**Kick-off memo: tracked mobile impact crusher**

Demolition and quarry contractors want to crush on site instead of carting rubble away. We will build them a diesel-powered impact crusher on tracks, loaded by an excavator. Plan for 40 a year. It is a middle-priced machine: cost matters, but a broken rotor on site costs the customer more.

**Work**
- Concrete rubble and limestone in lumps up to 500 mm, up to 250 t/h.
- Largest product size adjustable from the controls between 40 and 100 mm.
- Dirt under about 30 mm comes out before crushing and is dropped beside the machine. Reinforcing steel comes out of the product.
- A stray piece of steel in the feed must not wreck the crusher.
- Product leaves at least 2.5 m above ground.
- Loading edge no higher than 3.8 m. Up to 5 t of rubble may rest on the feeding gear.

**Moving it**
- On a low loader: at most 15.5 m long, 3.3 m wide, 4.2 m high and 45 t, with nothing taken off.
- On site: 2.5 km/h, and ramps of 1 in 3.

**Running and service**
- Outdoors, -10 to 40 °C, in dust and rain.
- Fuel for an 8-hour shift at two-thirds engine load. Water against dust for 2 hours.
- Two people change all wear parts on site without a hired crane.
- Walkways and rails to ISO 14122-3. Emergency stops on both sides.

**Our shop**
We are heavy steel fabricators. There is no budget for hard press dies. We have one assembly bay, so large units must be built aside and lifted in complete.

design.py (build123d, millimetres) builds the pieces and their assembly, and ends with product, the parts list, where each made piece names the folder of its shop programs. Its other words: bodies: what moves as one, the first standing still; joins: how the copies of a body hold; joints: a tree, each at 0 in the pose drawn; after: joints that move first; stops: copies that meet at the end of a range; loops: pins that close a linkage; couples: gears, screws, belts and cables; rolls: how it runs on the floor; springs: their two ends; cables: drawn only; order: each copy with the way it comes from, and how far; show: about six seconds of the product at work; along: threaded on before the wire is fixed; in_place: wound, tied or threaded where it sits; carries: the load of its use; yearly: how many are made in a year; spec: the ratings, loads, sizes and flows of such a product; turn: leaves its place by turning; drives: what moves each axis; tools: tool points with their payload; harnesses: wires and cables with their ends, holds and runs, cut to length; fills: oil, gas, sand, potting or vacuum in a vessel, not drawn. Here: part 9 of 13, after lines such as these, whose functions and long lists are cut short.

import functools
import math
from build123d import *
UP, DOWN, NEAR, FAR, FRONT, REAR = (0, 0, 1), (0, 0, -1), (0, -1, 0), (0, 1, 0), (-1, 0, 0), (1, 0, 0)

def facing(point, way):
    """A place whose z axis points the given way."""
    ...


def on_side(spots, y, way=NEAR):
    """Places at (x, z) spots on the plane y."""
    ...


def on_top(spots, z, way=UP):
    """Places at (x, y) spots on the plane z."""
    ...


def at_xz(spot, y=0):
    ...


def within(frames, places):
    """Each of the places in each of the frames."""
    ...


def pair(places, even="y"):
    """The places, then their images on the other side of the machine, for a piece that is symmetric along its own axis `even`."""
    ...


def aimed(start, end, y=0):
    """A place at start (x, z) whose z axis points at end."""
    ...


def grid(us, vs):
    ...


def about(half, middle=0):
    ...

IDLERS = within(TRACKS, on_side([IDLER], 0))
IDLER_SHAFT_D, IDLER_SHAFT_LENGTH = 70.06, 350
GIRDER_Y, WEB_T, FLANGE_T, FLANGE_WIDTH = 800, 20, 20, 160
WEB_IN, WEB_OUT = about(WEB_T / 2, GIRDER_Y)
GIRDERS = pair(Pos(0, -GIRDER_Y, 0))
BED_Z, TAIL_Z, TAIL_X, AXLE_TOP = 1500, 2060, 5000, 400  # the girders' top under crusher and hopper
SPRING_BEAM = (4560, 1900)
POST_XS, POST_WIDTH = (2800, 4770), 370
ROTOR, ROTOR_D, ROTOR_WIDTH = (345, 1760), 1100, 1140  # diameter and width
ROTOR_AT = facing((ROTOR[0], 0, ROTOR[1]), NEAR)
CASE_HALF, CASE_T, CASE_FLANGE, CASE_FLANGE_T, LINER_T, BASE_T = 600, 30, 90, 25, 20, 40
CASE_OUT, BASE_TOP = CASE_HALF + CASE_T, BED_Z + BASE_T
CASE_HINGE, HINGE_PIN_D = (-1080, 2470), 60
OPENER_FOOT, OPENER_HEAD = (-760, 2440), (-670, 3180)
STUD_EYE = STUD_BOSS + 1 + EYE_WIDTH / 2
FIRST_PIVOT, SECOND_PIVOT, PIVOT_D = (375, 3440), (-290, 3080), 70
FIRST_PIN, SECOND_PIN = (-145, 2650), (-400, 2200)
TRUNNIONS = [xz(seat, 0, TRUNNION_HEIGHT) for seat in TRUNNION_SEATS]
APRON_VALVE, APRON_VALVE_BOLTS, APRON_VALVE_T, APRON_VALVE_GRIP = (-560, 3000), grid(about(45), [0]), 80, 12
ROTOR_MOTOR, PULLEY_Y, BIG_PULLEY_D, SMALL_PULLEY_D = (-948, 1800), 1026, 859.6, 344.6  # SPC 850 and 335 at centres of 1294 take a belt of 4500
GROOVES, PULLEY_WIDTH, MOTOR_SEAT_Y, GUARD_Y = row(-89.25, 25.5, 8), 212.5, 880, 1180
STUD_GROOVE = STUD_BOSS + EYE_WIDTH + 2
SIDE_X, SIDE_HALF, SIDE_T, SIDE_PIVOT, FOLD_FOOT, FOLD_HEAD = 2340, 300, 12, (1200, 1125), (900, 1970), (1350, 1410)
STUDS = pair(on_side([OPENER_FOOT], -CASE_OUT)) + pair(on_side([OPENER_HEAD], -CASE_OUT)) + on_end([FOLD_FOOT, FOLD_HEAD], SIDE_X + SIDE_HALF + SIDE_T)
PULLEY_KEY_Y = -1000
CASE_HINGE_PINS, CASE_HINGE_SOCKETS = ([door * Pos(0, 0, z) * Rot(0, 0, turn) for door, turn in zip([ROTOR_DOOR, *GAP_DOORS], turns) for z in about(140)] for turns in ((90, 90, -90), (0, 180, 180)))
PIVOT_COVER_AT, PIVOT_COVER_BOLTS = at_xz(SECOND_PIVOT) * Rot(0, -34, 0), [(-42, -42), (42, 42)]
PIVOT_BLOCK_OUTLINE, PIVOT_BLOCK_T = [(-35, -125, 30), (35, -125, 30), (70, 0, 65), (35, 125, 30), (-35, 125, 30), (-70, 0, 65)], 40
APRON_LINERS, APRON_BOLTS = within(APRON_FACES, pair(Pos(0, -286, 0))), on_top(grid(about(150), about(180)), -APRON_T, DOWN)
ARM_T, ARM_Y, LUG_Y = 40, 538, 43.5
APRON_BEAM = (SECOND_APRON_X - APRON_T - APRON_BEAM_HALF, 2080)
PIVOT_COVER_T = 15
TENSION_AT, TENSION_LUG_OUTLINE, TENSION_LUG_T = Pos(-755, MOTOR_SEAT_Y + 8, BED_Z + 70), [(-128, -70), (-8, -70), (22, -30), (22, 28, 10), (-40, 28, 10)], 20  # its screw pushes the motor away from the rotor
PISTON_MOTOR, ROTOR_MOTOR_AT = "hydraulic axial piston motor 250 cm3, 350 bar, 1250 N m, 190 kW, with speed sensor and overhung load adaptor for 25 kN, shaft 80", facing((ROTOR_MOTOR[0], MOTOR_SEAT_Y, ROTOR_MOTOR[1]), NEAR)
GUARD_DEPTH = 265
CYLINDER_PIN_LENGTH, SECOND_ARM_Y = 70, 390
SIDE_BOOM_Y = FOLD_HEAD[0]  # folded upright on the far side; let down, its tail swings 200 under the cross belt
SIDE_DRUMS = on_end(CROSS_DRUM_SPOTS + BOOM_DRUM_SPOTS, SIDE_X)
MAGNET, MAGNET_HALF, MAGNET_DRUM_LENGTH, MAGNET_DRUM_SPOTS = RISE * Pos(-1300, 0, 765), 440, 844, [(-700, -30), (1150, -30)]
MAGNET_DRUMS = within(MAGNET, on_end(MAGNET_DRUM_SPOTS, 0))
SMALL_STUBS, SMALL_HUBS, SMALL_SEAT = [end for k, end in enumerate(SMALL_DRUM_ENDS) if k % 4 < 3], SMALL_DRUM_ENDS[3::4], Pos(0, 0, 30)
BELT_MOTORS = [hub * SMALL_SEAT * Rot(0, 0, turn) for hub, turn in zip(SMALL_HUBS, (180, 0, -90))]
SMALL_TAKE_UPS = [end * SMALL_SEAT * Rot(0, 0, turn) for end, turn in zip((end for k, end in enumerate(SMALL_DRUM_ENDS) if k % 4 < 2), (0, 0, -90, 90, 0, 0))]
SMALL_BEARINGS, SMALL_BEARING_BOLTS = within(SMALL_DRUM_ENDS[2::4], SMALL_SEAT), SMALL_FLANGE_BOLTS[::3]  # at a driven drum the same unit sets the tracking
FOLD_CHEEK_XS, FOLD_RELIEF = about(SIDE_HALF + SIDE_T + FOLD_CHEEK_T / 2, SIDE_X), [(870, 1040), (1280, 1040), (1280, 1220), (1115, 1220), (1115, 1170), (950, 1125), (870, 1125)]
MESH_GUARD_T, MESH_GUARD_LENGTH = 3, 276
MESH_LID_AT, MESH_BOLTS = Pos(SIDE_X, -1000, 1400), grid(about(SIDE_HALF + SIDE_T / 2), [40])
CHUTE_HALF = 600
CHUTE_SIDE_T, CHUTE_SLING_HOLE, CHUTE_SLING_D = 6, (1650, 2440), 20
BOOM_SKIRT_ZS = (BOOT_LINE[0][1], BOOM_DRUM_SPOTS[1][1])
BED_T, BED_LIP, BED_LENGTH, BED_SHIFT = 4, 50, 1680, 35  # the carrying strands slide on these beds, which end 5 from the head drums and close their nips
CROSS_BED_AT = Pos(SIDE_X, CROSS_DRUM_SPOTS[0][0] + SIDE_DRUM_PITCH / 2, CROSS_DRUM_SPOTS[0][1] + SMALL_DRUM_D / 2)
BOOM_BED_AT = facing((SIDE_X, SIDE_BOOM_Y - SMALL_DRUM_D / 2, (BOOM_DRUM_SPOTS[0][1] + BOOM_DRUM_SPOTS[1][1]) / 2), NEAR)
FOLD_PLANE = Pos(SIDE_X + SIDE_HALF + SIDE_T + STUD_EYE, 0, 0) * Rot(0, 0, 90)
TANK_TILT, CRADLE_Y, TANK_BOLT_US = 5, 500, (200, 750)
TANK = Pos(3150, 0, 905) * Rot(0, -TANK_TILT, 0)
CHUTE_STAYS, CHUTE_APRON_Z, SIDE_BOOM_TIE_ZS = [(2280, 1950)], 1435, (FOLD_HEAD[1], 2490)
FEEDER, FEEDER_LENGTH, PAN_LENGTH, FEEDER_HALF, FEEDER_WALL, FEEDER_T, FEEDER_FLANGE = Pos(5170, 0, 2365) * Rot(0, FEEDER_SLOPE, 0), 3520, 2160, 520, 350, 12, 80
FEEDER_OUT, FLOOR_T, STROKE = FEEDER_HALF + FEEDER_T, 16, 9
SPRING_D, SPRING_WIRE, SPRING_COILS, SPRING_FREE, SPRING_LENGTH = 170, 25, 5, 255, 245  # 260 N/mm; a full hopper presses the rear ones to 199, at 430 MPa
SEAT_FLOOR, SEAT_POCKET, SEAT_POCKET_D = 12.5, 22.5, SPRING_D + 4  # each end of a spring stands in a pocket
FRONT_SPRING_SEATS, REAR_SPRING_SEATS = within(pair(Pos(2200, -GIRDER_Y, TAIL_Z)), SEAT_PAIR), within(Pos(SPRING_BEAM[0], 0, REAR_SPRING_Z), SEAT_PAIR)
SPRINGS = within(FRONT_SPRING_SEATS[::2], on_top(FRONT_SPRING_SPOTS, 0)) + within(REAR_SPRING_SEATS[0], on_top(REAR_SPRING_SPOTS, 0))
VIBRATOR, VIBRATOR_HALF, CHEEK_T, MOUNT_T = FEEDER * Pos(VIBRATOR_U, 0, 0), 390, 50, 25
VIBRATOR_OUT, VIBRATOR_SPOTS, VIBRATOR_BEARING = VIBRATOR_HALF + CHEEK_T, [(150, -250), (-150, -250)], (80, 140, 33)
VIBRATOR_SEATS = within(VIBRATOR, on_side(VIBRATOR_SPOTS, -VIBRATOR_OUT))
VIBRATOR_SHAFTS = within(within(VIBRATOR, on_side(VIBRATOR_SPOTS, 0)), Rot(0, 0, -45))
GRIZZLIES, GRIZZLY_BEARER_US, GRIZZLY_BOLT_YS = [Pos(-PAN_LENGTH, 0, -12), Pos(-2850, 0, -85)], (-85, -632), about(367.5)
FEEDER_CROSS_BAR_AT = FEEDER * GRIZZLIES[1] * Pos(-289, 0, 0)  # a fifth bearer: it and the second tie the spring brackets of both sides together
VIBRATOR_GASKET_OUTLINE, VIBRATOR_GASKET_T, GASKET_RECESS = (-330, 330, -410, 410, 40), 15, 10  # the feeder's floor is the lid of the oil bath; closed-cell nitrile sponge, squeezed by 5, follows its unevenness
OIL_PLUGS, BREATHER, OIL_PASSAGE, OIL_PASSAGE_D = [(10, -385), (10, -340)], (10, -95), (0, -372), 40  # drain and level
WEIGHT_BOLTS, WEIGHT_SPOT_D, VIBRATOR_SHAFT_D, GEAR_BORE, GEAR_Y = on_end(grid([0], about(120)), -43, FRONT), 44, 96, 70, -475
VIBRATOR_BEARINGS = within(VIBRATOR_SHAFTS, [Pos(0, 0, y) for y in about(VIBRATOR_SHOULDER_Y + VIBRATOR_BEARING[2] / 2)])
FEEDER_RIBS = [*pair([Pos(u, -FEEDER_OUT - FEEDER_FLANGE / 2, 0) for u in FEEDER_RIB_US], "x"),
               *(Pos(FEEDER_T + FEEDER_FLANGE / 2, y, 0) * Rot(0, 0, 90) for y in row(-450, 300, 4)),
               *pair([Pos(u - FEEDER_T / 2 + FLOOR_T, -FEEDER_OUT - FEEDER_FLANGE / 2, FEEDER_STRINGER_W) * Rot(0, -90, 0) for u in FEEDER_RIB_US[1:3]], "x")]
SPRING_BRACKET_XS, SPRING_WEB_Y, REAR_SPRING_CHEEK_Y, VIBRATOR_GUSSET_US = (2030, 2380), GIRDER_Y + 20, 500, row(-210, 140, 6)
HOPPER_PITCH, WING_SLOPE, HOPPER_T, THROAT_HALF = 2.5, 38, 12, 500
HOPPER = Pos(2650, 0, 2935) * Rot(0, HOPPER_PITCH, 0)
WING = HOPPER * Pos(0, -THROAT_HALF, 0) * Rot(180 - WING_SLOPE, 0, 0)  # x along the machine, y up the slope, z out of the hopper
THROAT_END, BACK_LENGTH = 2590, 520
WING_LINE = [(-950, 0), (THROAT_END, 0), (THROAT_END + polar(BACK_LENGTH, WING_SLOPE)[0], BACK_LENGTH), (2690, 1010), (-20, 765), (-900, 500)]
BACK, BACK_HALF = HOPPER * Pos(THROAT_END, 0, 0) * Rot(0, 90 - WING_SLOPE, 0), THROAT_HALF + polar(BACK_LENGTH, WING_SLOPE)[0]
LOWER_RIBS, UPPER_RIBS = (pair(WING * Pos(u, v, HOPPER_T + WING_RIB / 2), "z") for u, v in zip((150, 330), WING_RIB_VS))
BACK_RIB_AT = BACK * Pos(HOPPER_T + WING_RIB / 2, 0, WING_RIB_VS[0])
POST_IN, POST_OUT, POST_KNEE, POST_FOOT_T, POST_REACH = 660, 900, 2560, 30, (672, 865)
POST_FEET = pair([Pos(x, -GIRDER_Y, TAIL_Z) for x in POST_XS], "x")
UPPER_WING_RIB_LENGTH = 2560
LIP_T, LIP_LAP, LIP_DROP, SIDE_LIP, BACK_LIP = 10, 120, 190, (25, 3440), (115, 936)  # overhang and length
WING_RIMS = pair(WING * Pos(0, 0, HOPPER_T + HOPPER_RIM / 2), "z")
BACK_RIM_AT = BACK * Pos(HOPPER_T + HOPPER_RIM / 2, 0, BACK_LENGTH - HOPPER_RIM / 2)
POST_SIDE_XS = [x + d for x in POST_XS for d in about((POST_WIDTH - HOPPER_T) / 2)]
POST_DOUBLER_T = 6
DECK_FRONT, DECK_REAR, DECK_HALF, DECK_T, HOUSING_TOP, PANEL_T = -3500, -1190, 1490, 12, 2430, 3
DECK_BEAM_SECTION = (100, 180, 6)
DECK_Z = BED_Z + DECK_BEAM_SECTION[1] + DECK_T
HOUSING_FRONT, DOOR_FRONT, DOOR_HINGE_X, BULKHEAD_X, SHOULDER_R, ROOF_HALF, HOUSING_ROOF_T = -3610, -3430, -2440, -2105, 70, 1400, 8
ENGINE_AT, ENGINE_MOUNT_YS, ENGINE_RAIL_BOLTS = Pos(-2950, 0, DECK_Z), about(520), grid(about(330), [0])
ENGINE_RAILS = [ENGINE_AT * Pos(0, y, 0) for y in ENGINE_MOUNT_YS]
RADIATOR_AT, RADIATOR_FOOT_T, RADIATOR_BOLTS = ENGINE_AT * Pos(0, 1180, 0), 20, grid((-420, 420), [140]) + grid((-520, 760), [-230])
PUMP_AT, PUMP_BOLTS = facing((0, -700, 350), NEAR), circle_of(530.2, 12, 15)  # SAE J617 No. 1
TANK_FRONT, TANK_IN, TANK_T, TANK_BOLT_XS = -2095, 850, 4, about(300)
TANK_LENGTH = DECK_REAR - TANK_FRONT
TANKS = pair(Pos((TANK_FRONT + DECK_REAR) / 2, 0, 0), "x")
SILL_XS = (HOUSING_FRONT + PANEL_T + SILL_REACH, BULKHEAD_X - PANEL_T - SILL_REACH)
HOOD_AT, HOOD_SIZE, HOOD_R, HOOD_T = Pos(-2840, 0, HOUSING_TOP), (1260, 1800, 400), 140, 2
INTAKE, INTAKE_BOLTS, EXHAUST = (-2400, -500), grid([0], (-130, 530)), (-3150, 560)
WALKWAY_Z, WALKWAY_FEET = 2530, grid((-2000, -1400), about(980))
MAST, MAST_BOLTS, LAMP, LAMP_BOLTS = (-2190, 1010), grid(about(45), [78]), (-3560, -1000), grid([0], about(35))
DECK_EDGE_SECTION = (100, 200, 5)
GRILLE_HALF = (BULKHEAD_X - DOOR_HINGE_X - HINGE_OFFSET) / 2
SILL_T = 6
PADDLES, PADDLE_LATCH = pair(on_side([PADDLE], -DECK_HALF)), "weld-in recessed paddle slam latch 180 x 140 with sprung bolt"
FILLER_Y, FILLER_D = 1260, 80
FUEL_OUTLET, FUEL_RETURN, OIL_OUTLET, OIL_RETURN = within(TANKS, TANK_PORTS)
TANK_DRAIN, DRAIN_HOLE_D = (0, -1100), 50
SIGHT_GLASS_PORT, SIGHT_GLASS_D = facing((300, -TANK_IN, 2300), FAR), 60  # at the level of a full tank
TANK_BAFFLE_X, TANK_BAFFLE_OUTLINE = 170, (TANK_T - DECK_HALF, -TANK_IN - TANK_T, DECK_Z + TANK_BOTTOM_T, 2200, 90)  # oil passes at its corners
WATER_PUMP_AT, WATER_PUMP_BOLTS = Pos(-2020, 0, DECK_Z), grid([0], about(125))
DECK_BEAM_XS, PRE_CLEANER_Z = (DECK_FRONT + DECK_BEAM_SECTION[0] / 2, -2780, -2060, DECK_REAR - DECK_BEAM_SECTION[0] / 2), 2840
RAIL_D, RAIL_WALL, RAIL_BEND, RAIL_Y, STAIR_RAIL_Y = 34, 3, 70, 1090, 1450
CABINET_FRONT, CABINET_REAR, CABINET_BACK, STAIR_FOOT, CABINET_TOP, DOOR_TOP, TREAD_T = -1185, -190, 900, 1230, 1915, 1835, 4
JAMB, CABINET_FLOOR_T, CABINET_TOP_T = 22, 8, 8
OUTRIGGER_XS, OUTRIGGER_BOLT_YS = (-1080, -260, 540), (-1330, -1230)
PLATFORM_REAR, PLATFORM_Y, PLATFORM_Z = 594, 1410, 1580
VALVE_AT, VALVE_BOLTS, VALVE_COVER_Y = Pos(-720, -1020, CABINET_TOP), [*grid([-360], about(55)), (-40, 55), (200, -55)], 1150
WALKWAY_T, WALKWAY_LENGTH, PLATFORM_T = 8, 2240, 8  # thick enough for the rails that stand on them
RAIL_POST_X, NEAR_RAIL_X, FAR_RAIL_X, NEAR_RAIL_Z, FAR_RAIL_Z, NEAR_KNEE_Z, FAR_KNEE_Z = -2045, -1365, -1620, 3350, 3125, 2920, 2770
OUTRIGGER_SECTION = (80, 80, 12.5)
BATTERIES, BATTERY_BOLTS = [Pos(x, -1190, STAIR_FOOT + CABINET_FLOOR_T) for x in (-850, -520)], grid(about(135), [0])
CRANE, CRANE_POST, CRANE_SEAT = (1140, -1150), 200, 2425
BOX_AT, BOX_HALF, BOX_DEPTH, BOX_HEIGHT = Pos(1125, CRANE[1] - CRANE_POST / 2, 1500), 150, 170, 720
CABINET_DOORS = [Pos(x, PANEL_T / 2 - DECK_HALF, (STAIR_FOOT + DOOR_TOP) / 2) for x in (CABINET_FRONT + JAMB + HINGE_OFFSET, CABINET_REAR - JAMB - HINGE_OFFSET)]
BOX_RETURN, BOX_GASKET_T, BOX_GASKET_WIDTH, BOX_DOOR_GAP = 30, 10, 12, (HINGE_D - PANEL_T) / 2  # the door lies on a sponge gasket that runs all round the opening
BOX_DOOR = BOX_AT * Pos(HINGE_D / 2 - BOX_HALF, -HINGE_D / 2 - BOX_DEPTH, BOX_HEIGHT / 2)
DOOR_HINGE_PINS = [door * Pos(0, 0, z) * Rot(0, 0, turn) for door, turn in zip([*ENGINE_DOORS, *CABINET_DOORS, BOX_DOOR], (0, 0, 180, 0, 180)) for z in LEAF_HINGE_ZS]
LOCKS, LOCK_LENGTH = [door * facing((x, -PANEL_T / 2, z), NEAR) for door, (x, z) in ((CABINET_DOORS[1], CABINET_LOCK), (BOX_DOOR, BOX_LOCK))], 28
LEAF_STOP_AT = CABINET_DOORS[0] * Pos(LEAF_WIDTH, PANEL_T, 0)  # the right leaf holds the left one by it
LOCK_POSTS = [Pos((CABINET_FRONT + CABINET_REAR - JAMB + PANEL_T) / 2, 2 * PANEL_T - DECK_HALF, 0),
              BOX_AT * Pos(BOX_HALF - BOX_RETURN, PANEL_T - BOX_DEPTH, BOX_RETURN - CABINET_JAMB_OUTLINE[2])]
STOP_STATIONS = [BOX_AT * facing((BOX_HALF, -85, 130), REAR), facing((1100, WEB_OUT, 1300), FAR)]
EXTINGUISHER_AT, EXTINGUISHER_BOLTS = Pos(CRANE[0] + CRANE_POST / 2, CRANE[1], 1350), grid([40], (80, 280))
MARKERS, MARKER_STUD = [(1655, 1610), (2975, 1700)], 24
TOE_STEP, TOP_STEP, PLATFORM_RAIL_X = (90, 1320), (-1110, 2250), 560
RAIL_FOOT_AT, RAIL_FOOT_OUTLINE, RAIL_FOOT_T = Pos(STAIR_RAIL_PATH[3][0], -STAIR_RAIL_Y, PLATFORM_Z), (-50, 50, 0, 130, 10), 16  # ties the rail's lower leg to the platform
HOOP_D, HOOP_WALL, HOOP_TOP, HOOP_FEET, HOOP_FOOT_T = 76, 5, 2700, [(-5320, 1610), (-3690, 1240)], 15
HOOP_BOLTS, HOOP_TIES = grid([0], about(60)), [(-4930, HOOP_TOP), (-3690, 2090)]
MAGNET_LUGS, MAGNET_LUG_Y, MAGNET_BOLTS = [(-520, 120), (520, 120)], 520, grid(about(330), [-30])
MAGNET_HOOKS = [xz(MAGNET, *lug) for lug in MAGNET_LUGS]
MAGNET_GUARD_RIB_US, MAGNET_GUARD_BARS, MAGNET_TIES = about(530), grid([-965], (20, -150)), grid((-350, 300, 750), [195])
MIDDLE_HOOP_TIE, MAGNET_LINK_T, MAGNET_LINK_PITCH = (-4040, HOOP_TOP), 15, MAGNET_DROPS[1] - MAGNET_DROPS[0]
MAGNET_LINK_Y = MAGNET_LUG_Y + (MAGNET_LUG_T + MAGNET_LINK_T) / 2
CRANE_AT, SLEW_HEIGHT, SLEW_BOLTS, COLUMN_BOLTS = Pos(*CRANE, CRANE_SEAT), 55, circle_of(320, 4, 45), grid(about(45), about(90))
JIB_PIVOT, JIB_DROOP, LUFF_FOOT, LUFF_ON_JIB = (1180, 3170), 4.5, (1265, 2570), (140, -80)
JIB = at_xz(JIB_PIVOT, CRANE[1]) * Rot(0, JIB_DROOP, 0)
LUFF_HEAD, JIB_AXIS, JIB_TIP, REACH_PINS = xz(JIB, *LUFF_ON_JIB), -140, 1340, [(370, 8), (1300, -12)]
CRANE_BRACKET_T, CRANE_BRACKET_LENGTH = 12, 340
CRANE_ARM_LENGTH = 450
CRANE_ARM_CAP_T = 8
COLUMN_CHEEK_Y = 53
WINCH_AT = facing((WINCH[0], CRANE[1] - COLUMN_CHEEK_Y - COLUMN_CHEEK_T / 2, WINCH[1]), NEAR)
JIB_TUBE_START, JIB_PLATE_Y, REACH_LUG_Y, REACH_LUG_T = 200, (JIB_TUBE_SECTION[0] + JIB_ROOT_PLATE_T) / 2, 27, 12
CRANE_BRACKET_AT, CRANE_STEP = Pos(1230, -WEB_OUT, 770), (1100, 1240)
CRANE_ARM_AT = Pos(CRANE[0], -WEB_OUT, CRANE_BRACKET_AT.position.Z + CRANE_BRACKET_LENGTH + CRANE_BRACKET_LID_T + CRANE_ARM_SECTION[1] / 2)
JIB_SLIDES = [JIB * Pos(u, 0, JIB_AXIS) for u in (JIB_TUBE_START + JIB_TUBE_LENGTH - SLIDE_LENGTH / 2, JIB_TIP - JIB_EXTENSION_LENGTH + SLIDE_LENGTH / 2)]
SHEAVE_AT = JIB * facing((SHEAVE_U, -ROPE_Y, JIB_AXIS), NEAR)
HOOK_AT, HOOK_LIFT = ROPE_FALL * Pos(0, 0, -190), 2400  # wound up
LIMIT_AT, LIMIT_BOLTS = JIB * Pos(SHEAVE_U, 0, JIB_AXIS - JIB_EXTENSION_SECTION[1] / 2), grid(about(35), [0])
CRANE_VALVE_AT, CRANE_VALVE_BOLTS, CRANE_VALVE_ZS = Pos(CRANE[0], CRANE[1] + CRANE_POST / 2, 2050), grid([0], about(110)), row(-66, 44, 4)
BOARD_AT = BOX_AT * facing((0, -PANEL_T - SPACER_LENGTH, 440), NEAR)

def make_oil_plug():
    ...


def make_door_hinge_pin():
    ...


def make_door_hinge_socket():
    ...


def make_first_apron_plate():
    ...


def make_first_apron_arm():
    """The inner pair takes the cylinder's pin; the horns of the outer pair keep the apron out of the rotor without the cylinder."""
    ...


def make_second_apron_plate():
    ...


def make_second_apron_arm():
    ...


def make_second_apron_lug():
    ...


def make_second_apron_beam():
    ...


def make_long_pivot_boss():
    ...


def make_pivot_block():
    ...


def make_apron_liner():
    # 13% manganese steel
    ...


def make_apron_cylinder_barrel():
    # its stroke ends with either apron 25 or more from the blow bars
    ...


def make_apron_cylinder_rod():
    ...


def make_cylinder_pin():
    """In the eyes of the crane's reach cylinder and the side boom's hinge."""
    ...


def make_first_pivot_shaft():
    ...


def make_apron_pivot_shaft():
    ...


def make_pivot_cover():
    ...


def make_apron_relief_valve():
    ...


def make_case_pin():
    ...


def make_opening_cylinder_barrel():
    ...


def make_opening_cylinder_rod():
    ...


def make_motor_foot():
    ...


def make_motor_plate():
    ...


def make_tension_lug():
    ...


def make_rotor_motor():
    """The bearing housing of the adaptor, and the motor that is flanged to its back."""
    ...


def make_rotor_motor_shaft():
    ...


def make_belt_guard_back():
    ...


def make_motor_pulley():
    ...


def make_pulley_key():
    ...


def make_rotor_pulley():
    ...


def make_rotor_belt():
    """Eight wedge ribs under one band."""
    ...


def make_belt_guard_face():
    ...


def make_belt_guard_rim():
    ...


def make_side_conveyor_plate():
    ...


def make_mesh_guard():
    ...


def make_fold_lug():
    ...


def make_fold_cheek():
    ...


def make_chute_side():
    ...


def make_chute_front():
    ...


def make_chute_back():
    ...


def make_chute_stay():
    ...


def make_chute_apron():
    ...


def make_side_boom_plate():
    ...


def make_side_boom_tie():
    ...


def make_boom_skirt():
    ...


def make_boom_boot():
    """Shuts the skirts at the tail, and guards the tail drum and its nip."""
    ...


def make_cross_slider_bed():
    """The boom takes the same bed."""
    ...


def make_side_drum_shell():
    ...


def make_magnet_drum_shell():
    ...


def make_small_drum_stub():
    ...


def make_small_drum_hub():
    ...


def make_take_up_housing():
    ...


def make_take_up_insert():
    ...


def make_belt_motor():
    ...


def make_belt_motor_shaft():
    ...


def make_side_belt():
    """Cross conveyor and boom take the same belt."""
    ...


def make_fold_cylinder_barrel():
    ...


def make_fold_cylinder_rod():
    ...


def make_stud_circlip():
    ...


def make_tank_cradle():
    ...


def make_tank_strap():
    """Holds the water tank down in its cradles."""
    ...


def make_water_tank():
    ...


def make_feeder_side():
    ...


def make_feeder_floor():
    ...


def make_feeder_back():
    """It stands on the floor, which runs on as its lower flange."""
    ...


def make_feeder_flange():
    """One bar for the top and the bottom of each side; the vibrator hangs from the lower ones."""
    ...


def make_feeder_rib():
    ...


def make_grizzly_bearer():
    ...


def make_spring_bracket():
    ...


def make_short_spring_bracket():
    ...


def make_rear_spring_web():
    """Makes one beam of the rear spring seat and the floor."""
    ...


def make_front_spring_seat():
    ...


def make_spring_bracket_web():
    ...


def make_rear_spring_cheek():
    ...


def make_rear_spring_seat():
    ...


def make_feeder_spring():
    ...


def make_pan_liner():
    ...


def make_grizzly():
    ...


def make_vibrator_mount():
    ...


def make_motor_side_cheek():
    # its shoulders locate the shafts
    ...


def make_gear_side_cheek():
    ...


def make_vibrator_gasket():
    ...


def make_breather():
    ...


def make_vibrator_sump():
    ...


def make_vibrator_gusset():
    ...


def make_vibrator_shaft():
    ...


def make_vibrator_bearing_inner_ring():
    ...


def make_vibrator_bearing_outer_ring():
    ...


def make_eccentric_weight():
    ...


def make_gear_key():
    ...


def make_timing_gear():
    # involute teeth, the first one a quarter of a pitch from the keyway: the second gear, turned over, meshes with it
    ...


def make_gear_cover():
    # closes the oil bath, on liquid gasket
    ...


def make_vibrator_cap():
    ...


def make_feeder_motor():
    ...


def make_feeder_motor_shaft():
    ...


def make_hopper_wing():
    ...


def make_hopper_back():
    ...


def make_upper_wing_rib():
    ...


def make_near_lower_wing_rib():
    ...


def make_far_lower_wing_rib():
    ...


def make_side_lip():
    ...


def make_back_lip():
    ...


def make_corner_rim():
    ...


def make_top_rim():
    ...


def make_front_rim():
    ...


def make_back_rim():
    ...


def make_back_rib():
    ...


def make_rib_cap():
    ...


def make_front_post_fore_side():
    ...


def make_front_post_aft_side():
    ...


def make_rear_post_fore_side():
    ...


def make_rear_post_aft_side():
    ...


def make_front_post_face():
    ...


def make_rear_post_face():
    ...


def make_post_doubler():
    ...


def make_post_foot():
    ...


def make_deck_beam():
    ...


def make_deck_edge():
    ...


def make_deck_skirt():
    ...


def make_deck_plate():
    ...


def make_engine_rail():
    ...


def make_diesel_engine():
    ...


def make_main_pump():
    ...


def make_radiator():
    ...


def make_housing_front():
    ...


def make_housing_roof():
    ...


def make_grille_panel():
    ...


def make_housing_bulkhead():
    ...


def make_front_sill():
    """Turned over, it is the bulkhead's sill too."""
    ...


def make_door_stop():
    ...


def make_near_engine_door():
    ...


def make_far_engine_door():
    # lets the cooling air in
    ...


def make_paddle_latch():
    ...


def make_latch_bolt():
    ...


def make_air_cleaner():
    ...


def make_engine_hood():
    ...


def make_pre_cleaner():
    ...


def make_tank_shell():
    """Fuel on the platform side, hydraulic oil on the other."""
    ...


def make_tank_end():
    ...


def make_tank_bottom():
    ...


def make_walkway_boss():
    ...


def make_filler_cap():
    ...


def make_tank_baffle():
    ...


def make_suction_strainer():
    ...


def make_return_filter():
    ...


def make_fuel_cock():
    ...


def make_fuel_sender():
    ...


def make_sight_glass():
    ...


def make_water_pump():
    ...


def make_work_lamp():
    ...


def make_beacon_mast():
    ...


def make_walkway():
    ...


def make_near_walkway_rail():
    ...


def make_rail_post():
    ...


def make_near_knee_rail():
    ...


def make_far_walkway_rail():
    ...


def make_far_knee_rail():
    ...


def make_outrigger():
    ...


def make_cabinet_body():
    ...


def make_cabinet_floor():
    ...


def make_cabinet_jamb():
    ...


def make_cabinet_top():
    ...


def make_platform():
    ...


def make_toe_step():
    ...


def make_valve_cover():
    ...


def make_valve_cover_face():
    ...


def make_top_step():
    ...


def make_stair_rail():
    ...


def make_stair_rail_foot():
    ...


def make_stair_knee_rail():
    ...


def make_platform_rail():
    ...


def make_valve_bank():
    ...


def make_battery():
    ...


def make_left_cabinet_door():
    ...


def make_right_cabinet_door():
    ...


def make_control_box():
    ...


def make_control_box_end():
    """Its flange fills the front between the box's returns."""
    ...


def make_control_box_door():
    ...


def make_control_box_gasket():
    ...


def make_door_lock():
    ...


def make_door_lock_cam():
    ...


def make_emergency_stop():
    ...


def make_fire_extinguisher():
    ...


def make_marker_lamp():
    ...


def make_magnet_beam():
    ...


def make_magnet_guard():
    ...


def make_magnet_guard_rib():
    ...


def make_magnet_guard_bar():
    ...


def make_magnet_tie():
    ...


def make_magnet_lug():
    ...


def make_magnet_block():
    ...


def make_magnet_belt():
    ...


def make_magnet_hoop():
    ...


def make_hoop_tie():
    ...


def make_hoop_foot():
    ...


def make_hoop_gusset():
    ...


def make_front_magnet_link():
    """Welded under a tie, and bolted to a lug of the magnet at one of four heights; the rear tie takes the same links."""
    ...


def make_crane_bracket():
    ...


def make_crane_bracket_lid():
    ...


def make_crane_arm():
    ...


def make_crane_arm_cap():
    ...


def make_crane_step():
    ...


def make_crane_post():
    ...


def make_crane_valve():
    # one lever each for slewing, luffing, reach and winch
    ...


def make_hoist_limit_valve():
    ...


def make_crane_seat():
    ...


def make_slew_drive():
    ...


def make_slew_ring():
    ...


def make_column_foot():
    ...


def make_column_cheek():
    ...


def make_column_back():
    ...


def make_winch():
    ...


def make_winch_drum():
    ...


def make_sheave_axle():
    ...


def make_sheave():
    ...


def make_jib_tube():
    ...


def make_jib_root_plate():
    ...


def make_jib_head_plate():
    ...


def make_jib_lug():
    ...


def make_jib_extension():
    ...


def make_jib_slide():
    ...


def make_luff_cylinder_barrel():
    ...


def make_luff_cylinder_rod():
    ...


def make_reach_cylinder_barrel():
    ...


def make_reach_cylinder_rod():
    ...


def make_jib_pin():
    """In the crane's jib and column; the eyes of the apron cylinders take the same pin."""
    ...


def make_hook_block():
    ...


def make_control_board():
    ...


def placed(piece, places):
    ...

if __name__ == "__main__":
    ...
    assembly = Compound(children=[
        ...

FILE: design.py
        *placed(make_first_apron_plate(), Pos()),  # First apron plate
        *placed(make_first_apron_arm(), pair(Pos(0, -LUG_Y, 0)) + pair(Pos(0, -ARM_Y, 0))),  # First apron arm
        *placed(make_second_apron_plate(), Pos()),  # Second apron plate
        *placed(make_second_apron_arm(), pair(Pos(0, -SECOND_ARM_Y, 0))),  # Second apron arm
        *placed(make_second_apron_lug(), pair(at_xz(SECOND_PIN, -LUG_Y))),  # Second apron lug
        *placed(make_second_apron_beam(), at_xz(APRON_BEAM)),  # Second apron beam
        *placed(make_long_pivot_boss(), pair(on_side([SECOND_PIVOT], -SECOND_ARM_Y - ARM_T / 2))),  # Long pivot boss
        *placed(make_pivot_block(), pair(at_xz(FIRST_PIVOT, PIVOT_BLOCK_T / 2 - CASE_HALF))),  # Pivot block
        *placed(make_apron_liner(), APRON_LINERS),  # Apron liner
        *placed(make_apron_cylinder_barrel(), [aimed(TRUNNIONS[0], FIRST_PIN), aimed(TRUNNIONS[1], SECOND_PIN)]),  # Apron cylinder barrel
        *placed(make_apron_cylinder_rod(), [aimed(FIRST_PIN, TRUNNIONS[0]), aimed(SECOND_PIN, TRUNNIONS[1])]),  # Apron cylinder rod
        *placed(make_cylinder_pin(), within(JIB, on_side(REACH_PINS, 0)) + [facing((x, *SIDE_PIVOT), REAR) for x in FOLD_CHEEK_XS]),  # Cylinder pin
        *placed(make_first_pivot_shaft(), on_side([FIRST_PIVOT], 0)),  # First pivot shaft
        *placed(make_apron_pivot_shaft(), on_side([SECOND_PIVOT], 0)),  # Apron pivot shaft
        *placed(make_pivot_cover(), within(PIVOT_COVER_AT, pair(Pos(0, -CASE_OUT - PIVOT_COVER_T / 2, 0)))),  # Pivot cover
        *placed(make_apron_relief_valve(), at_xz(APRON_VALVE, -CASE_OUT)),  # Apron relief valve
        *placed(make_case_pin(), pair(on_side([CASE_HINGE], -CASE_OUT))),  # Case pin
        *placed(make_opening_cylinder_barrel(), pair(aimed(OPENER_FOOT, OPENER_HEAD, -CASE_OUT - STUD_EYE))),  # Opening cylinder barrel
        *placed(make_opening_cylinder_rod(), pair(aimed(OPENER_HEAD, OPENER_FOOT, -CASE_OUT - STUD_EYE))),  # Opening cylinder rod
        *placed(make_motor_foot(), Pos(0, GIRDER_Y, BED_Z)),  # Motor foot
        *placed(make_motor_plate(), at_xz(ROTOR_MOTOR, MOTOR_SEAT_Y)),  # Motor plate
        *placed(make_tension_lug(), TENSION_AT),  # Tension lug
        *placed(make_rotor_motor(), ROTOR_MOTOR_AT),  # Rotor motor
        *placed(make_rotor_motor_shaft(), ROTOR_MOTOR_AT),  # Rotor motor shaft
        *placed(make_belt_guard_back(), Pos(0, GUARD_Y - GUARD_DEPTH, 0)),  # Belt guard back
        *placed(make_motor_pulley(), on_side([ROTOR_MOTOR], PULLEY_Y)),  # Motor pulley
        *placed(make_pulley_key(), ROTOR_AT * Pos(0, 0, PULLEY_KEY_Y)),  # Pulley key
        *placed(make_rotor_pulley(), on_side([ROTOR], PULLEY_Y)),  # Rotor pulley
        *placed(make_rotor_belt(), Pos(0, PULLEY_Y, 0)),  # Rotor belt
        *placed(make_belt_guard_face(), Pos(0, GUARD_Y, 0)),  # Belt guard face
        *placed(make_belt_guard_rim(), Pos(0, GUARD_Y, 0)),  # Belt guard rim
        *placed(make_side_conveyor_plate(), [Pos(x, 0, 0) for x in about(SIDE_HALF + SIDE_T / 2, SIDE_X)]),  # Side conveyor plate
        *placed(make_mesh_guard(), MESH_LID_AT * Pos(0, 0, -MESH_GUARD_LENGTH / 2)),  # Mesh guard
        *placed(make_fold_lug(), Pos(SIDE_X + SIDE_HALF + SIDE_T, *FOLD_FOOT)),  # Fold lug
        *placed(make_fold_cheek(), [Pos(x, 0, 0) for x in FOLD_CHEEK_XS]),  # Fold cheek
        *placed(make_chute_side(), pair(Pos(0, -CHUTE_HALF - 3, 0))),  # Chute side
        *placed(make_chute_front(), Pos()),  # Chute front
        *placed(make_chute_back(), Pos()),  # Chute back
        *placed(make_chute_stay(), pair([at_xz(spot, -(CHUTE_HALF + CHUTE_SIDE_T + WEB_IN) / 2) for spot in CHUTE_STAYS])),  # Chute stay
        *placed(make_chute_apron(), Pos(SIDE_X, -CHUTE_HALF, CHUTE_APRON_Z)),  # Chute apron
        *placed(make_side_boom_plate(), [Pos(x, 0, 0) for x in about(SIDE_HALF + SIDE_T / 2, SIDE_X)]),  # Side boom plate
        *placed(make_side_boom_tie(), [Pos(SIDE_X, SIDE_BOOM_Y, z) for z in SIDE_BOOM_TIE_ZS]),  # Side boom tie
        *placed(make_boom_skirt(), [Pos(SIDE_X, 0, sum(BOOM_SKIRT_ZS) / 2) * Rot(0, turn, 0) * Pos(-SIDE_HALF, 0, 0) for turn in (0, 180)]),  # Boom skirt
        *placed(make_boom_boot(), Pos()),  # Boom boot
        *placed(make_cross_slider_bed(), [Pos(0, BED_SHIFT, 0) * CROSS_BED_AT, Pos(0, 0, BED_SHIFT) * BOOM_BED_AT]),  # Cross slider bed
        *placed(make_side_drum_shell(), SIDE_DRUMS),  # Side drum shell
        *placed(make_magnet_drum_shell(), MAGNET_DRUMS),  # Magnet drum shell
        *placed(make_small_drum_stub(), SMALL_STUBS),  # Small drum stub
        *placed(make_small_drum_hub(), SMALL_HUBS),  # Small drum hub
        *placed(make_take_up_housing(), SMALL_TAKE_UPS + SMALL_BEARINGS),  # Take-up housing
        *placed(make_take_up_insert(), SMALL_TAKE_UPS + SMALL_BEARINGS),  # Take-up insert
        *placed(make_belt_motor(), BELT_MOTORS),  # Belt motor
        *placed(make_belt_motor_shaft(), within(SMALL_HUBS, SMALL_SEAT)),  # Belt motor shaft
        *placed(make_side_belt(), [BOOM_BED_AT, CROSS_BED_AT]),  # Side belt
        *placed(make_fold_cylinder_barrel(), FOLD_PLANE * aimed(FOLD_FOOT, FOLD_HEAD)),  # Fold cylinder barrel
        *placed(make_fold_cylinder_rod(), FOLD_PLANE * aimed(FOLD_HEAD, FOLD_FOOT)),  # Fold cylinder rod
        *placed(make_stud_circlip(), within(STUDS, Pos(0, 0, STUD_GROOVE))),  # Stud circlip
        *placed(make_tank_cradle(), pair(Pos(0, -CRADLE_Y, 0))),  # Tank cradle
        *placed(make_water_tank(), TANK),  # Water tank
        *placed(make_tank_strap(), Pos()),  # Tank strap
        *placed(make_feeder_side(), within(FEEDER, pair(Pos(0, -FEEDER_HALF - FEEDER_T / 2, 0)))),  # Feeder side
        *placed(make_feeder_floor(), FEEDER),  # Feeder floor
        *placed(make_feeder_back(), FEEDER),  # Feeder back
        *placed(make_feeder_flange(), [FEEDER * side for w in (FEEDER_WALL - FLOOR_T, 0) for side in pair(Pos(0, -FEEDER_OUT - FEEDER_FLANGE / 2, w))]),  # Feeder flange
        *placed(make_feeder_rib(), within(FEEDER, FEEDER_RIBS)),  # Feeder rib
        *placed(make_grizzly_bearer(), within(within(FEEDER, GRIZZLIES), on_top(grid(GRIZZLY_BEARER_US, [0]), 0)) + [FEEDER_CROSS_BAR_AT]),  # Grizzly bearer
        *placed(make_spring_bracket(), pair(Pos(SPRING_BRACKET_XS[0], 0, 0), "x")),  # Spring bracket
        *placed(make_short_spring_bracket(), pair(Pos(SPRING_BRACKET_XS[1], 0, 0), "x")),  # Short spring bracket
        *placed(make_rear_spring_web(), Pos(SPRING_BEAM[0], 0, 0)),  # Rear spring web
        *placed(make_front_spring_seat(), FRONT_SPRING_SEATS),  # Front spring seat
        *placed(make_spring_bracket_web(), pair(Pos(sum(SPRING_BRACKET_XS) / 2, -SPRING_WEB_Y, TAIL_Z + SPRING_LENGTH + 2 * SEAT_FLOOR))),  # Spring bracket web
        *placed(make_rear_spring_cheek(), pair(Pos(0, -REAR_SPRING_CHEEK_Y, 0))),  # Rear spring cheek
        *placed(make_rear_spring_seat(), REAR_SPRING_SEATS),  # Rear spring seat
        *placed(make_feeder_spring(), SPRINGS),  # Feeder spring
        *placed(make_pan_liner(), FEEDER * Pos(0, 0, FLOOR_T)),  # Pan liner
        *placed(make_grizzly(), within(FEEDER, GRIZZLIES)),  # Grizzly
        *placed(make_vibrator_mount(), VIBRATOR),  # Vibrator mount
        *placed(make_motor_side_cheek(), VIBRATOR * Pos(0, -VIBRATOR_OUT, 0)),  # Motor side cheek
        *placed(make_gear_side_cheek(), VIBRATOR * Pos(0, VIBRATOR_OUT, 0)),  # Gear side cheek
        *placed(make_vibrator_sump(), VIBRATOR),  # Vibrator sump
        *placed(make_vibrator_gusset(), within(VIBRATOR, [Pos(u, -VIBRATOR_OUT, -MOUNT_T) for u in VIBRATOR_GUSSET_US])),  # Vibrator gusset
        *placed(make_vibrator_shaft(), VIBRATOR_SHAFTS),  # Vibrator shaft
        *placed(make_vibrator_bearing_inner_ring(), VIBRATOR_BEARINGS),  # Vibrator bearing inner ring
        *placed(make_vibrator_bearing_outer_ring(), VIBRATOR_BEARINGS),  # Vibrator bearing outer ring
        *placed(make_eccentric_weight(), VIBRATOR_SHAFTS),  # Eccentric weight
        *placed(make_gear_key(), within(VIBRATOR_SHAFTS, Pos(0, 0, GEAR_Y))),  # Gear key
        *placed(make_timing_gear(), [shaft * Pos(0, 0, GEAR_Y) * Rot(flip, 0, 0) for shaft, flip in zip(VIBRATOR_SHAFTS, (0, 180))]),  # Timing gear
        *placed(make_gear_cover(), VIBRATOR * Pos(0, VIBRATOR_OUT, 0)),  # Gear cover
        *placed(make_vibrator_cap(), VIBRATOR_SEATS[1]),  # Vibrator cap
        *placed(make_vibrator_gasket(), VIBRATOR * Pos(0, 0, -GASKET_RECESS)),  # Vibrator gasket

        *placed(make_oil_plug(), within(VIBRATOR, on_side(OIL_PLUGS, -VIBRATOR_OUT)) + within(TANKS, on_top([TANK_DRAIN], DECK_Z, DOWN)) + pair(IDLERS[0] * Pos(0, 0, IDLER_SHAFT_LENGTH / 2))),  # Oil plug
        *placed(make_breather(), within(VIBRATOR, on_side([BREATHER], -VIBRATOR_OUT))),  # Breather
        *placed(make_feeder_motor(), VIBRATOR_SEATS[0]),  # Feeder motor
        *placed(make_feeder_motor_shaft(), VIBRATOR_SHAFTS[0] * Pos(0, 0, VIBRATOR_OUT)),  # Feeder motor shaft
        *placed(make_hopper_wing(), pair(WING * Pos(0, 0, HOPPER_T / 2), "z")),  # Hopper wing
        *placed(make_hopper_back(), BACK),  # Hopper back
        *placed(make_upper_wing_rib(), UPPER_RIBS),  # Upper wing rib
        *placed(make_near_lower_wing_rib(), LOWER_RIBS[0]),  # Near lower wing rib
        *placed(make_far_lower_wing_rib(), LOWER_RIBS[1]),  # Far lower wing rib
        *placed(make_side_lip(), pair(HOPPER * Pos(WING_LINE[0][0] + SIDE_LIP[1] / 2, -THROAT_HALF, 0) * Rot(0, 0, -90))),  # Side lip
        *placed(make_back_lip(), HOPPER * Pos(THROAT_END, 0, 0)),  # Back lip
        *placed(make_corner_rim(), WING_RIMS),  # Corner rim
        *placed(make_top_rim(), WING_RIMS),  # Top rim
        *placed(make_front_rim(), WING_RIMS),  # Front rim
        *placed(make_back_rim(), BACK_RIM_AT),  # Back rim
        *placed(make_back_rib(), BACK_RIB_AT),  # Back rib
        *placed(make_rib_cap(), within(UPPER_RIBS, facing((UPPER_WING_RIB_LENGTH, 0, 0), REAR))),  # Rib cap
        *placed(make_front_post_fore_side(), pair(Pos(POST_SIDE_XS[0], 0, 0), "x")),  # Front post fore side
        *placed(make_front_post_aft_side(), pair(Pos(POST_SIDE_XS[1], 0, 0), "x")),  # Front post aft side
        *placed(make_rear_post_fore_side(), pair(Pos(POST_SIDE_XS[2], 0, 0), "x")),  # Rear post fore side
        *placed(make_rear_post_aft_side(), pair(Pos(POST_SIDE_XS[3], 0, 0), "x")),  # Rear post aft side
        *placed(make_front_post_face(), pair(Pos(POST_XS[0], 0, 0), "x")),  # Front post face
        *placed(make_rear_post_face(), pair(Pos(POST_XS[1], 0, 0), "x")),  # Rear post face
        *placed(make_post_doubler(), pair([Pos(x, -POST_OUT - POST_DOUBLER_T / 2, TAIL_Z + POST_FOOT_T) for x in POST_XS])),  # Post doubler
        *placed(make_post_foot(), POST_FEET),  # Post foot
        *placed(make_deck_beam(), [Pos(x, 0, BED_Z + DECK_BEAM_SECTION[1] / 2) for x in DECK_BEAM_XS]),  # Deck beam
        *placed(make_deck_edge(), pair(Pos(DECK_FRONT, DECK_EDGE_SECTION[0] / 2 - DECK_HALF, DECK_Z - DECK_T - DECK_EDGE_SECTION[1] / 2))),  # Deck edge
        *placed(make_deck_skirt(), pair(Pos((DECK_FRONT + DECK_REAR) / 2, -DECK_HALF, 0), "x")),  # Deck skirt
        *placed(make_deck_plate(), Pos(0, 0, DECK_Z)),  # Deck plate
        *placed(make_engine_rail(), ENGINE_RAILS),  # Engine rail
        *placed(make_diesel_engine(), ENGINE_AT),  # Diesel engine
        *placed(make_main_pump(), ENGINE_AT * PUMP_AT),  # Main pump
        *placed(make_radiator(), RADIATOR_AT),  # Radiator
        *placed(make_housing_front(), Pos()),  # Housing front
        *placed(make_housing_roof(), Pos(0, 0, HOUSING_TOP)),  # Housing roof
        *placed(make_grille_panel(), pair(Pos(BULKHEAD_X - GRILLE_HALF, 0, 0), "x")),  # Grille panel
        *placed(make_housing_bulkhead(), Pos(BULKHEAD_X, 0, 0)),  # Housing bulkhead
        *placed(make_front_sill(), [Pos(x, 0, DECK_Z + SILL_T / 2) * Rot(0, turn, 0) for x, turn in zip(SILL_XS, (0, 180))]),  # Front sill
        *placed(make_door_stop(), pair(Pos(DOOR_FRONT, 1.5 * PANEL_T - DECK_HALF, 2030)) + [LEAF_STOP_AT]),  # Door stop
        *placed(make_near_engine_door(), Pos()),  # Near engine door
        *placed(make_far_engine_door(), Pos()),  # Far engine door
        *placed(make_paddle_latch(), PADDLES),  # Paddle latch
        *placed(make_latch_bolt(), PADDLES),  # Latch bolt
        *placed(make_air_cleaner(), Pos(*INTAKE, HOUSING_TOP)),  # Air cleaner
        *placed(make_engine_hood(), HOOD_AT),  # Engine hood
        *placed(make_pre_cleaner(), Pos(*INTAKE, PRE_CLEANER_Z)),  # Pre-cleaner
        *placed(make_tank_shell(), TANKS),  # Tank shell
        *placed(make_tank_end(), within(TANKS, [Pos(x, 0, 0) for x in about((TANK_LENGTH - TANK_T) / 2)])),  # Tank end
        *placed(make_tank_bottom(), within(TANKS, Pos(0, 0, DECK_Z))),  # Tank bottom
        *placed(make_tank_baffle(), within(TANKS, Pos(TANK_BAFFLE_X, 0, 0))),  # Tank baffle
        *placed(make_walkway_boss(), on_top(WALKWAY_FEET, WALKWAY_Z - WALKWAY_T)),  # Walkway boss
        *placed(make_filler_cap(), within(TANKS, Pos(0, -FILLER_Y, HOUSING_TOP))),  # Filler cap
        *placed(make_suction_strainer(), OIL_OUTLET),  # Suction strainer
        *placed(make_return_filter(), OIL_RETURN),  # Return filter
        *placed(make_fuel_cock(), FUEL_OUTLET),  # Fuel cock
        *placed(make_fuel_sender(), FUEL_RETURN),  # Fuel sender
        *placed(make_sight_glass(), within(TANKS, SIGHT_GLASS_PORT)),  # Sight glass
        *placed(make_water_pump(), WATER_PUMP_AT),  # Water pump
        *placed(make_work_lamp(), Pos(*LAMP, HOUSING_TOP)),  # Work lamp
        *placed(make_beacon_mast(), Pos(*MAST, HOUSING_TOP)),  # Beacon mast
        *placed(make_walkway(), Pos(0, 0, WALKWAY_Z)),  # Walkway
        *placed(make_near_walkway_rail(), Pos(0, -RAIL_Y, 0)),  # Near walkway rail
        *placed(make_rail_post(), Pos(RAIL_POST_X, -RAIL_Y, WALKWAY_Z)),  # Rail post
        *placed(make_near_knee_rail(), Pos(RAIL_POST_X, -RAIL_Y, NEAR_KNEE_Z) * Rot(0, 90, 0)),  # Near knee rail
        *placed(make_far_walkway_rail(), Pos(0, RAIL_Y, 0)),  # Far walkway rail
        *placed(make_far_knee_rail(), Pos(RAIL_POST_X, RAIL_Y, FAR_KNEE_Z) * Rot(0, 90, 0)),  # Far knee rail
        *placed(make_outrigger(), [Pos(x, 0, STAIR_FOOT - OUTRIGGER_SECTION[1] / 2) for x in OUTRIGGER_XS]),  # Outrigger
        *placed(make_cabinet_body(), Pos(0, 0, STAIR_FOOT)),  # Cabinet body
        *placed(make_cabinet_floor(), Pos(0, 0, STAIR_FOOT)),  # Cabinet floor
        *placed(make_cabinet_jamb(), [Pos(x, -DECK_HALF, 0) for x in (CABINET_FRONT + PANEL_T, CABINET_REAR - JAMB)] + LOCK_POSTS),  # Cabinet jamb
        *placed(make_cabinet_top(), Pos()),  # Cabinet top
        *placed(make_platform(), Pos()),  # Platform
        *placed(make_toe_step(), at_xz(TOE_STEP, -PLATFORM_Y)),  # Toe step
        *placed(make_valve_cover(), Pos(0, -VALVE_COVER_Y, 0)),  # Valve cover
        *placed(make_valve_cover_face(), Pos(0, -VALVE_COVER_Y, 0)),  # Valve cover face
        *placed(make_top_step(), at_xz(TOP_STEP)),  # Top step
        *placed(make_stair_rail(), Pos(0, -STAIR_RAIL_Y, 0)),  # Stair rail
        *placed(make_stair_rail_foot(), RAIL_FOOT_AT),  # Stair rail foot
        *placed(make_stair_knee_rail(), Pos(0, -STAIR_RAIL_Y, 0)),  # Stair knee rail
        *placed(make_platform_rail(), Pos(PLATFORM_RAIL_X, 0, PLATFORM_Z)),  # Platform rail
        *placed(make_valve_bank(), VALVE_AT),  # Valve bank
        *placed(make_battery(), BATTERIES),  # Battery
        *placed(make_left_cabinet_door(), CABINET_DOORS[0]),  # Left cabinet door
        *placed(make_right_cabinet_door(), CABINET_DOORS[1]),  # Right cabinet door
        *placed(make_control_box(), BOX_AT),  # Control box
        *placed(make_control_box_end(), [BOX_AT, BOX_AT * Pos(0, 0, BOX_HEIGHT) * Rot(0, 180, 0)]),  # Control box end
        *placed(make_control_box_door(), BOX_DOOR),  # Control box door
        *placed(make_control_box_gasket(), BOX_AT),  # Control box gasket
        *placed(make_door_hinge_pin(), DOOR_HINGE_PINS + CASE_HINGE_PINS),  # Door hinge pin
        *placed(make_door_hinge_socket(), within(DOOR_HINGE_PINS, Rot(0, 0, 180)) + CASE_HINGE_SOCKETS),  # Door hinge socket
        *placed(make_door_lock(), LOCKS),  # Door lock
        *placed(make_door_lock_cam(), [LOCKS[0] * Rot(0, 0, 180), LOCKS[1] * Pos(0, 0, -BOX_DOOR_GAP)]),  # Door lock cam
        *placed(make_emergency_stop(), STOP_STATIONS),  # Emergency stop
        *placed(make_fire_extinguisher(), EXTINGUISHER_AT),  # Fire extinguisher
        *placed(make_marker_lamp(), pair(on_side(MARKERS, -WEB_OUT))),  # Marker lamp
        *placed(make_magnet_beam(), [MAGNET * Pos(x, 0, 0) for x in about(MAGNET_HALF + SIDE_T / 2)]),  # Magnet beam
        *placed(make_magnet_guard(), MAGNET),  # Magnet guard
        *placed(make_magnet_guard_rib(), [MAGNET * Pos(x, 0, 0) for x in MAGNET_GUARD_RIB_US]),  # Magnet guard rib
        *placed(make_magnet_guard_bar(), [MAGNET * Pos(0, *spot) for spot in MAGNET_GUARD_BARS]),  # Magnet guard bar
        *placed(make_magnet_tie(), [MAGNET * Pos(0, *spot) for spot in MAGNET_TIES]),  # Magnet tie
        *placed(make_magnet_lug(), [MAGNET * at_xz(lug, y) * Rot(0, 0, turn) for lug, turn in zip(MAGNET_LUGS, (180, 0)) for y in about(MAGNET_LUG_Y)]),  # Magnet lug
        *placed(make_magnet_block(), MAGNET),  # Magnet block
        *placed(make_magnet_belt(), MAGNET),  # Magnet belt
        *placed(make_magnet_hoop(), GIRDERS),  # Magnet hoop
        *placed(make_hoop_tie(), [at_xz(spot, GIRDER_Y) * Rot(90, 0, turn) for spot, turn in ((HOOP_TIES[0], 0), (HOOP_TIES[1], 90), (MIDDLE_HOOP_TIE, 0))]),  # Hoop tie
        *placed(make_hoop_foot(), within(GIRDERS, [at_xz(spot) for spot in HOOP_FEET])),  # Hoop foot
        *placed(make_hoop_gusset(), within(GIRDERS, at_xz(HOOP_FEET[1]) * Pos(-HOOP_D / 2, 0, HOOP_FOOT_T))),  # Hoop gusset
        *placed(make_front_magnet_link(), [link for ends in zip(HOOP_TIES, MAGNET_HOOKS) for link in pair(aimed(*ends, -MAGNET_LINK_Y))]),  # Front magnet link
        *placed(make_crane_bracket(), CRANE_BRACKET_AT),  # Crane bracket
        *placed(make_crane_bracket_lid(), CRANE_BRACKET_AT * Pos(0, 0, CRANE_BRACKET_LENGTH)),  # Crane bracket lid
        *placed(make_crane_arm(), CRANE_ARM_AT),  # Crane arm
        *placed(make_crane_arm_cap(), CRANE_ARM_AT * Pos(0, -CRANE_ARM_LENGTH, 0)),  # Crane arm cap
        *placed(make_crane_step(), at_xz(CRANE_STEP, -WEB_OUT - CRANE_ARM_LENGTH - CRANE_ARM_CAP_T)),  # Crane step
        *placed(make_crane_post(), Pos(*CRANE, 0)),  # Crane post
        *placed(make_crane_valve(), CRANE_VALVE_AT),  # Crane valve
        *placed(make_hoist_limit_valve(), LIMIT_AT),  # Hoist limit valve
        *placed(make_crane_seat(), CRANE_AT),  # Crane seat
        *placed(make_slew_drive(), CRANE_AT),  # Slew drive
        *placed(make_slew_ring(), CRANE_AT),  # Slew ring
        *placed(make_column_foot(), CRANE_AT * Pos(0, 0, SLEW_HEIGHT)),  # Column foot
        *placed(make_column_cheek(), [Pos(0, y, 0) for y in about(COLUMN_CHEEK_Y, CRANE[1])]),  # Column cheek
        *placed(make_column_back(), Pos(0, CRANE[1], 0)),  # Column back
        *placed(make_winch(), WINCH_AT),  # Winch
        *placed(make_winch_drum(), WINCH_AT),  # Winch drum
        *placed(make_sheave_axle(), SHEAVE_AT),  # Sheave axle
        *placed(make_sheave(), SHEAVE_AT),  # Sheave
        *placed(make_jib_tube(), JIB * Pos(JIB_TUBE_START, 0, JIB_AXIS)),  # Jib tube
        *placed(make_jib_root_plate(), within(JIB, pair(Pos(0, -JIB_PLATE_Y, 0)))),  # Jib root plate
        *placed(make_jib_head_plate(), within(JIB, pair(Pos(0, -JIB_PLATE_Y, 0)))),  # Jib head plate
        *placed(make_jib_lug(), within([JIB * at_xz(pin) for pin in REACH_PINS], pair(Pos(0, -REACH_LUG_Y, 0)))),  # Jib lug
        *placed(make_jib_extension(), JIB * Pos(0, 0, JIB_AXIS)),  # Jib extension
        *placed(make_jib_slide(), JIB_SLIDES),  # Jib slide
        *placed(make_luff_cylinder_barrel(), aimed(LUFF_FOOT, LUFF_HEAD, CRANE[1])),  # Luff cylinder barrel
        *placed(make_luff_cylinder_rod(), aimed(LUFF_HEAD, LUFF_FOOT, CRANE[1])),  # Luff cylinder rod
        *placed(make_reach_cylinder_barrel(), JIB * aimed(*REACH_PINS)),  # Reach cylinder barrel
        *placed(make_reach_cylinder_rod(), JIB * aimed(*REACH_PINS[::-1])),  # Reach cylinder rod
        *placed(make_jib_pin(), on_side([JIB_PIVOT, LUFF_HEAD, LUFF_FOOT], CRANE[1]) + on_side([FIRST_PIN, SECOND_PIN], 0)),  # Jib pin
        *placed(make_hook_block(), HOOK_AT),  # Hook block
        *placed(make_control_board(), BOARD_AT),  # Control board
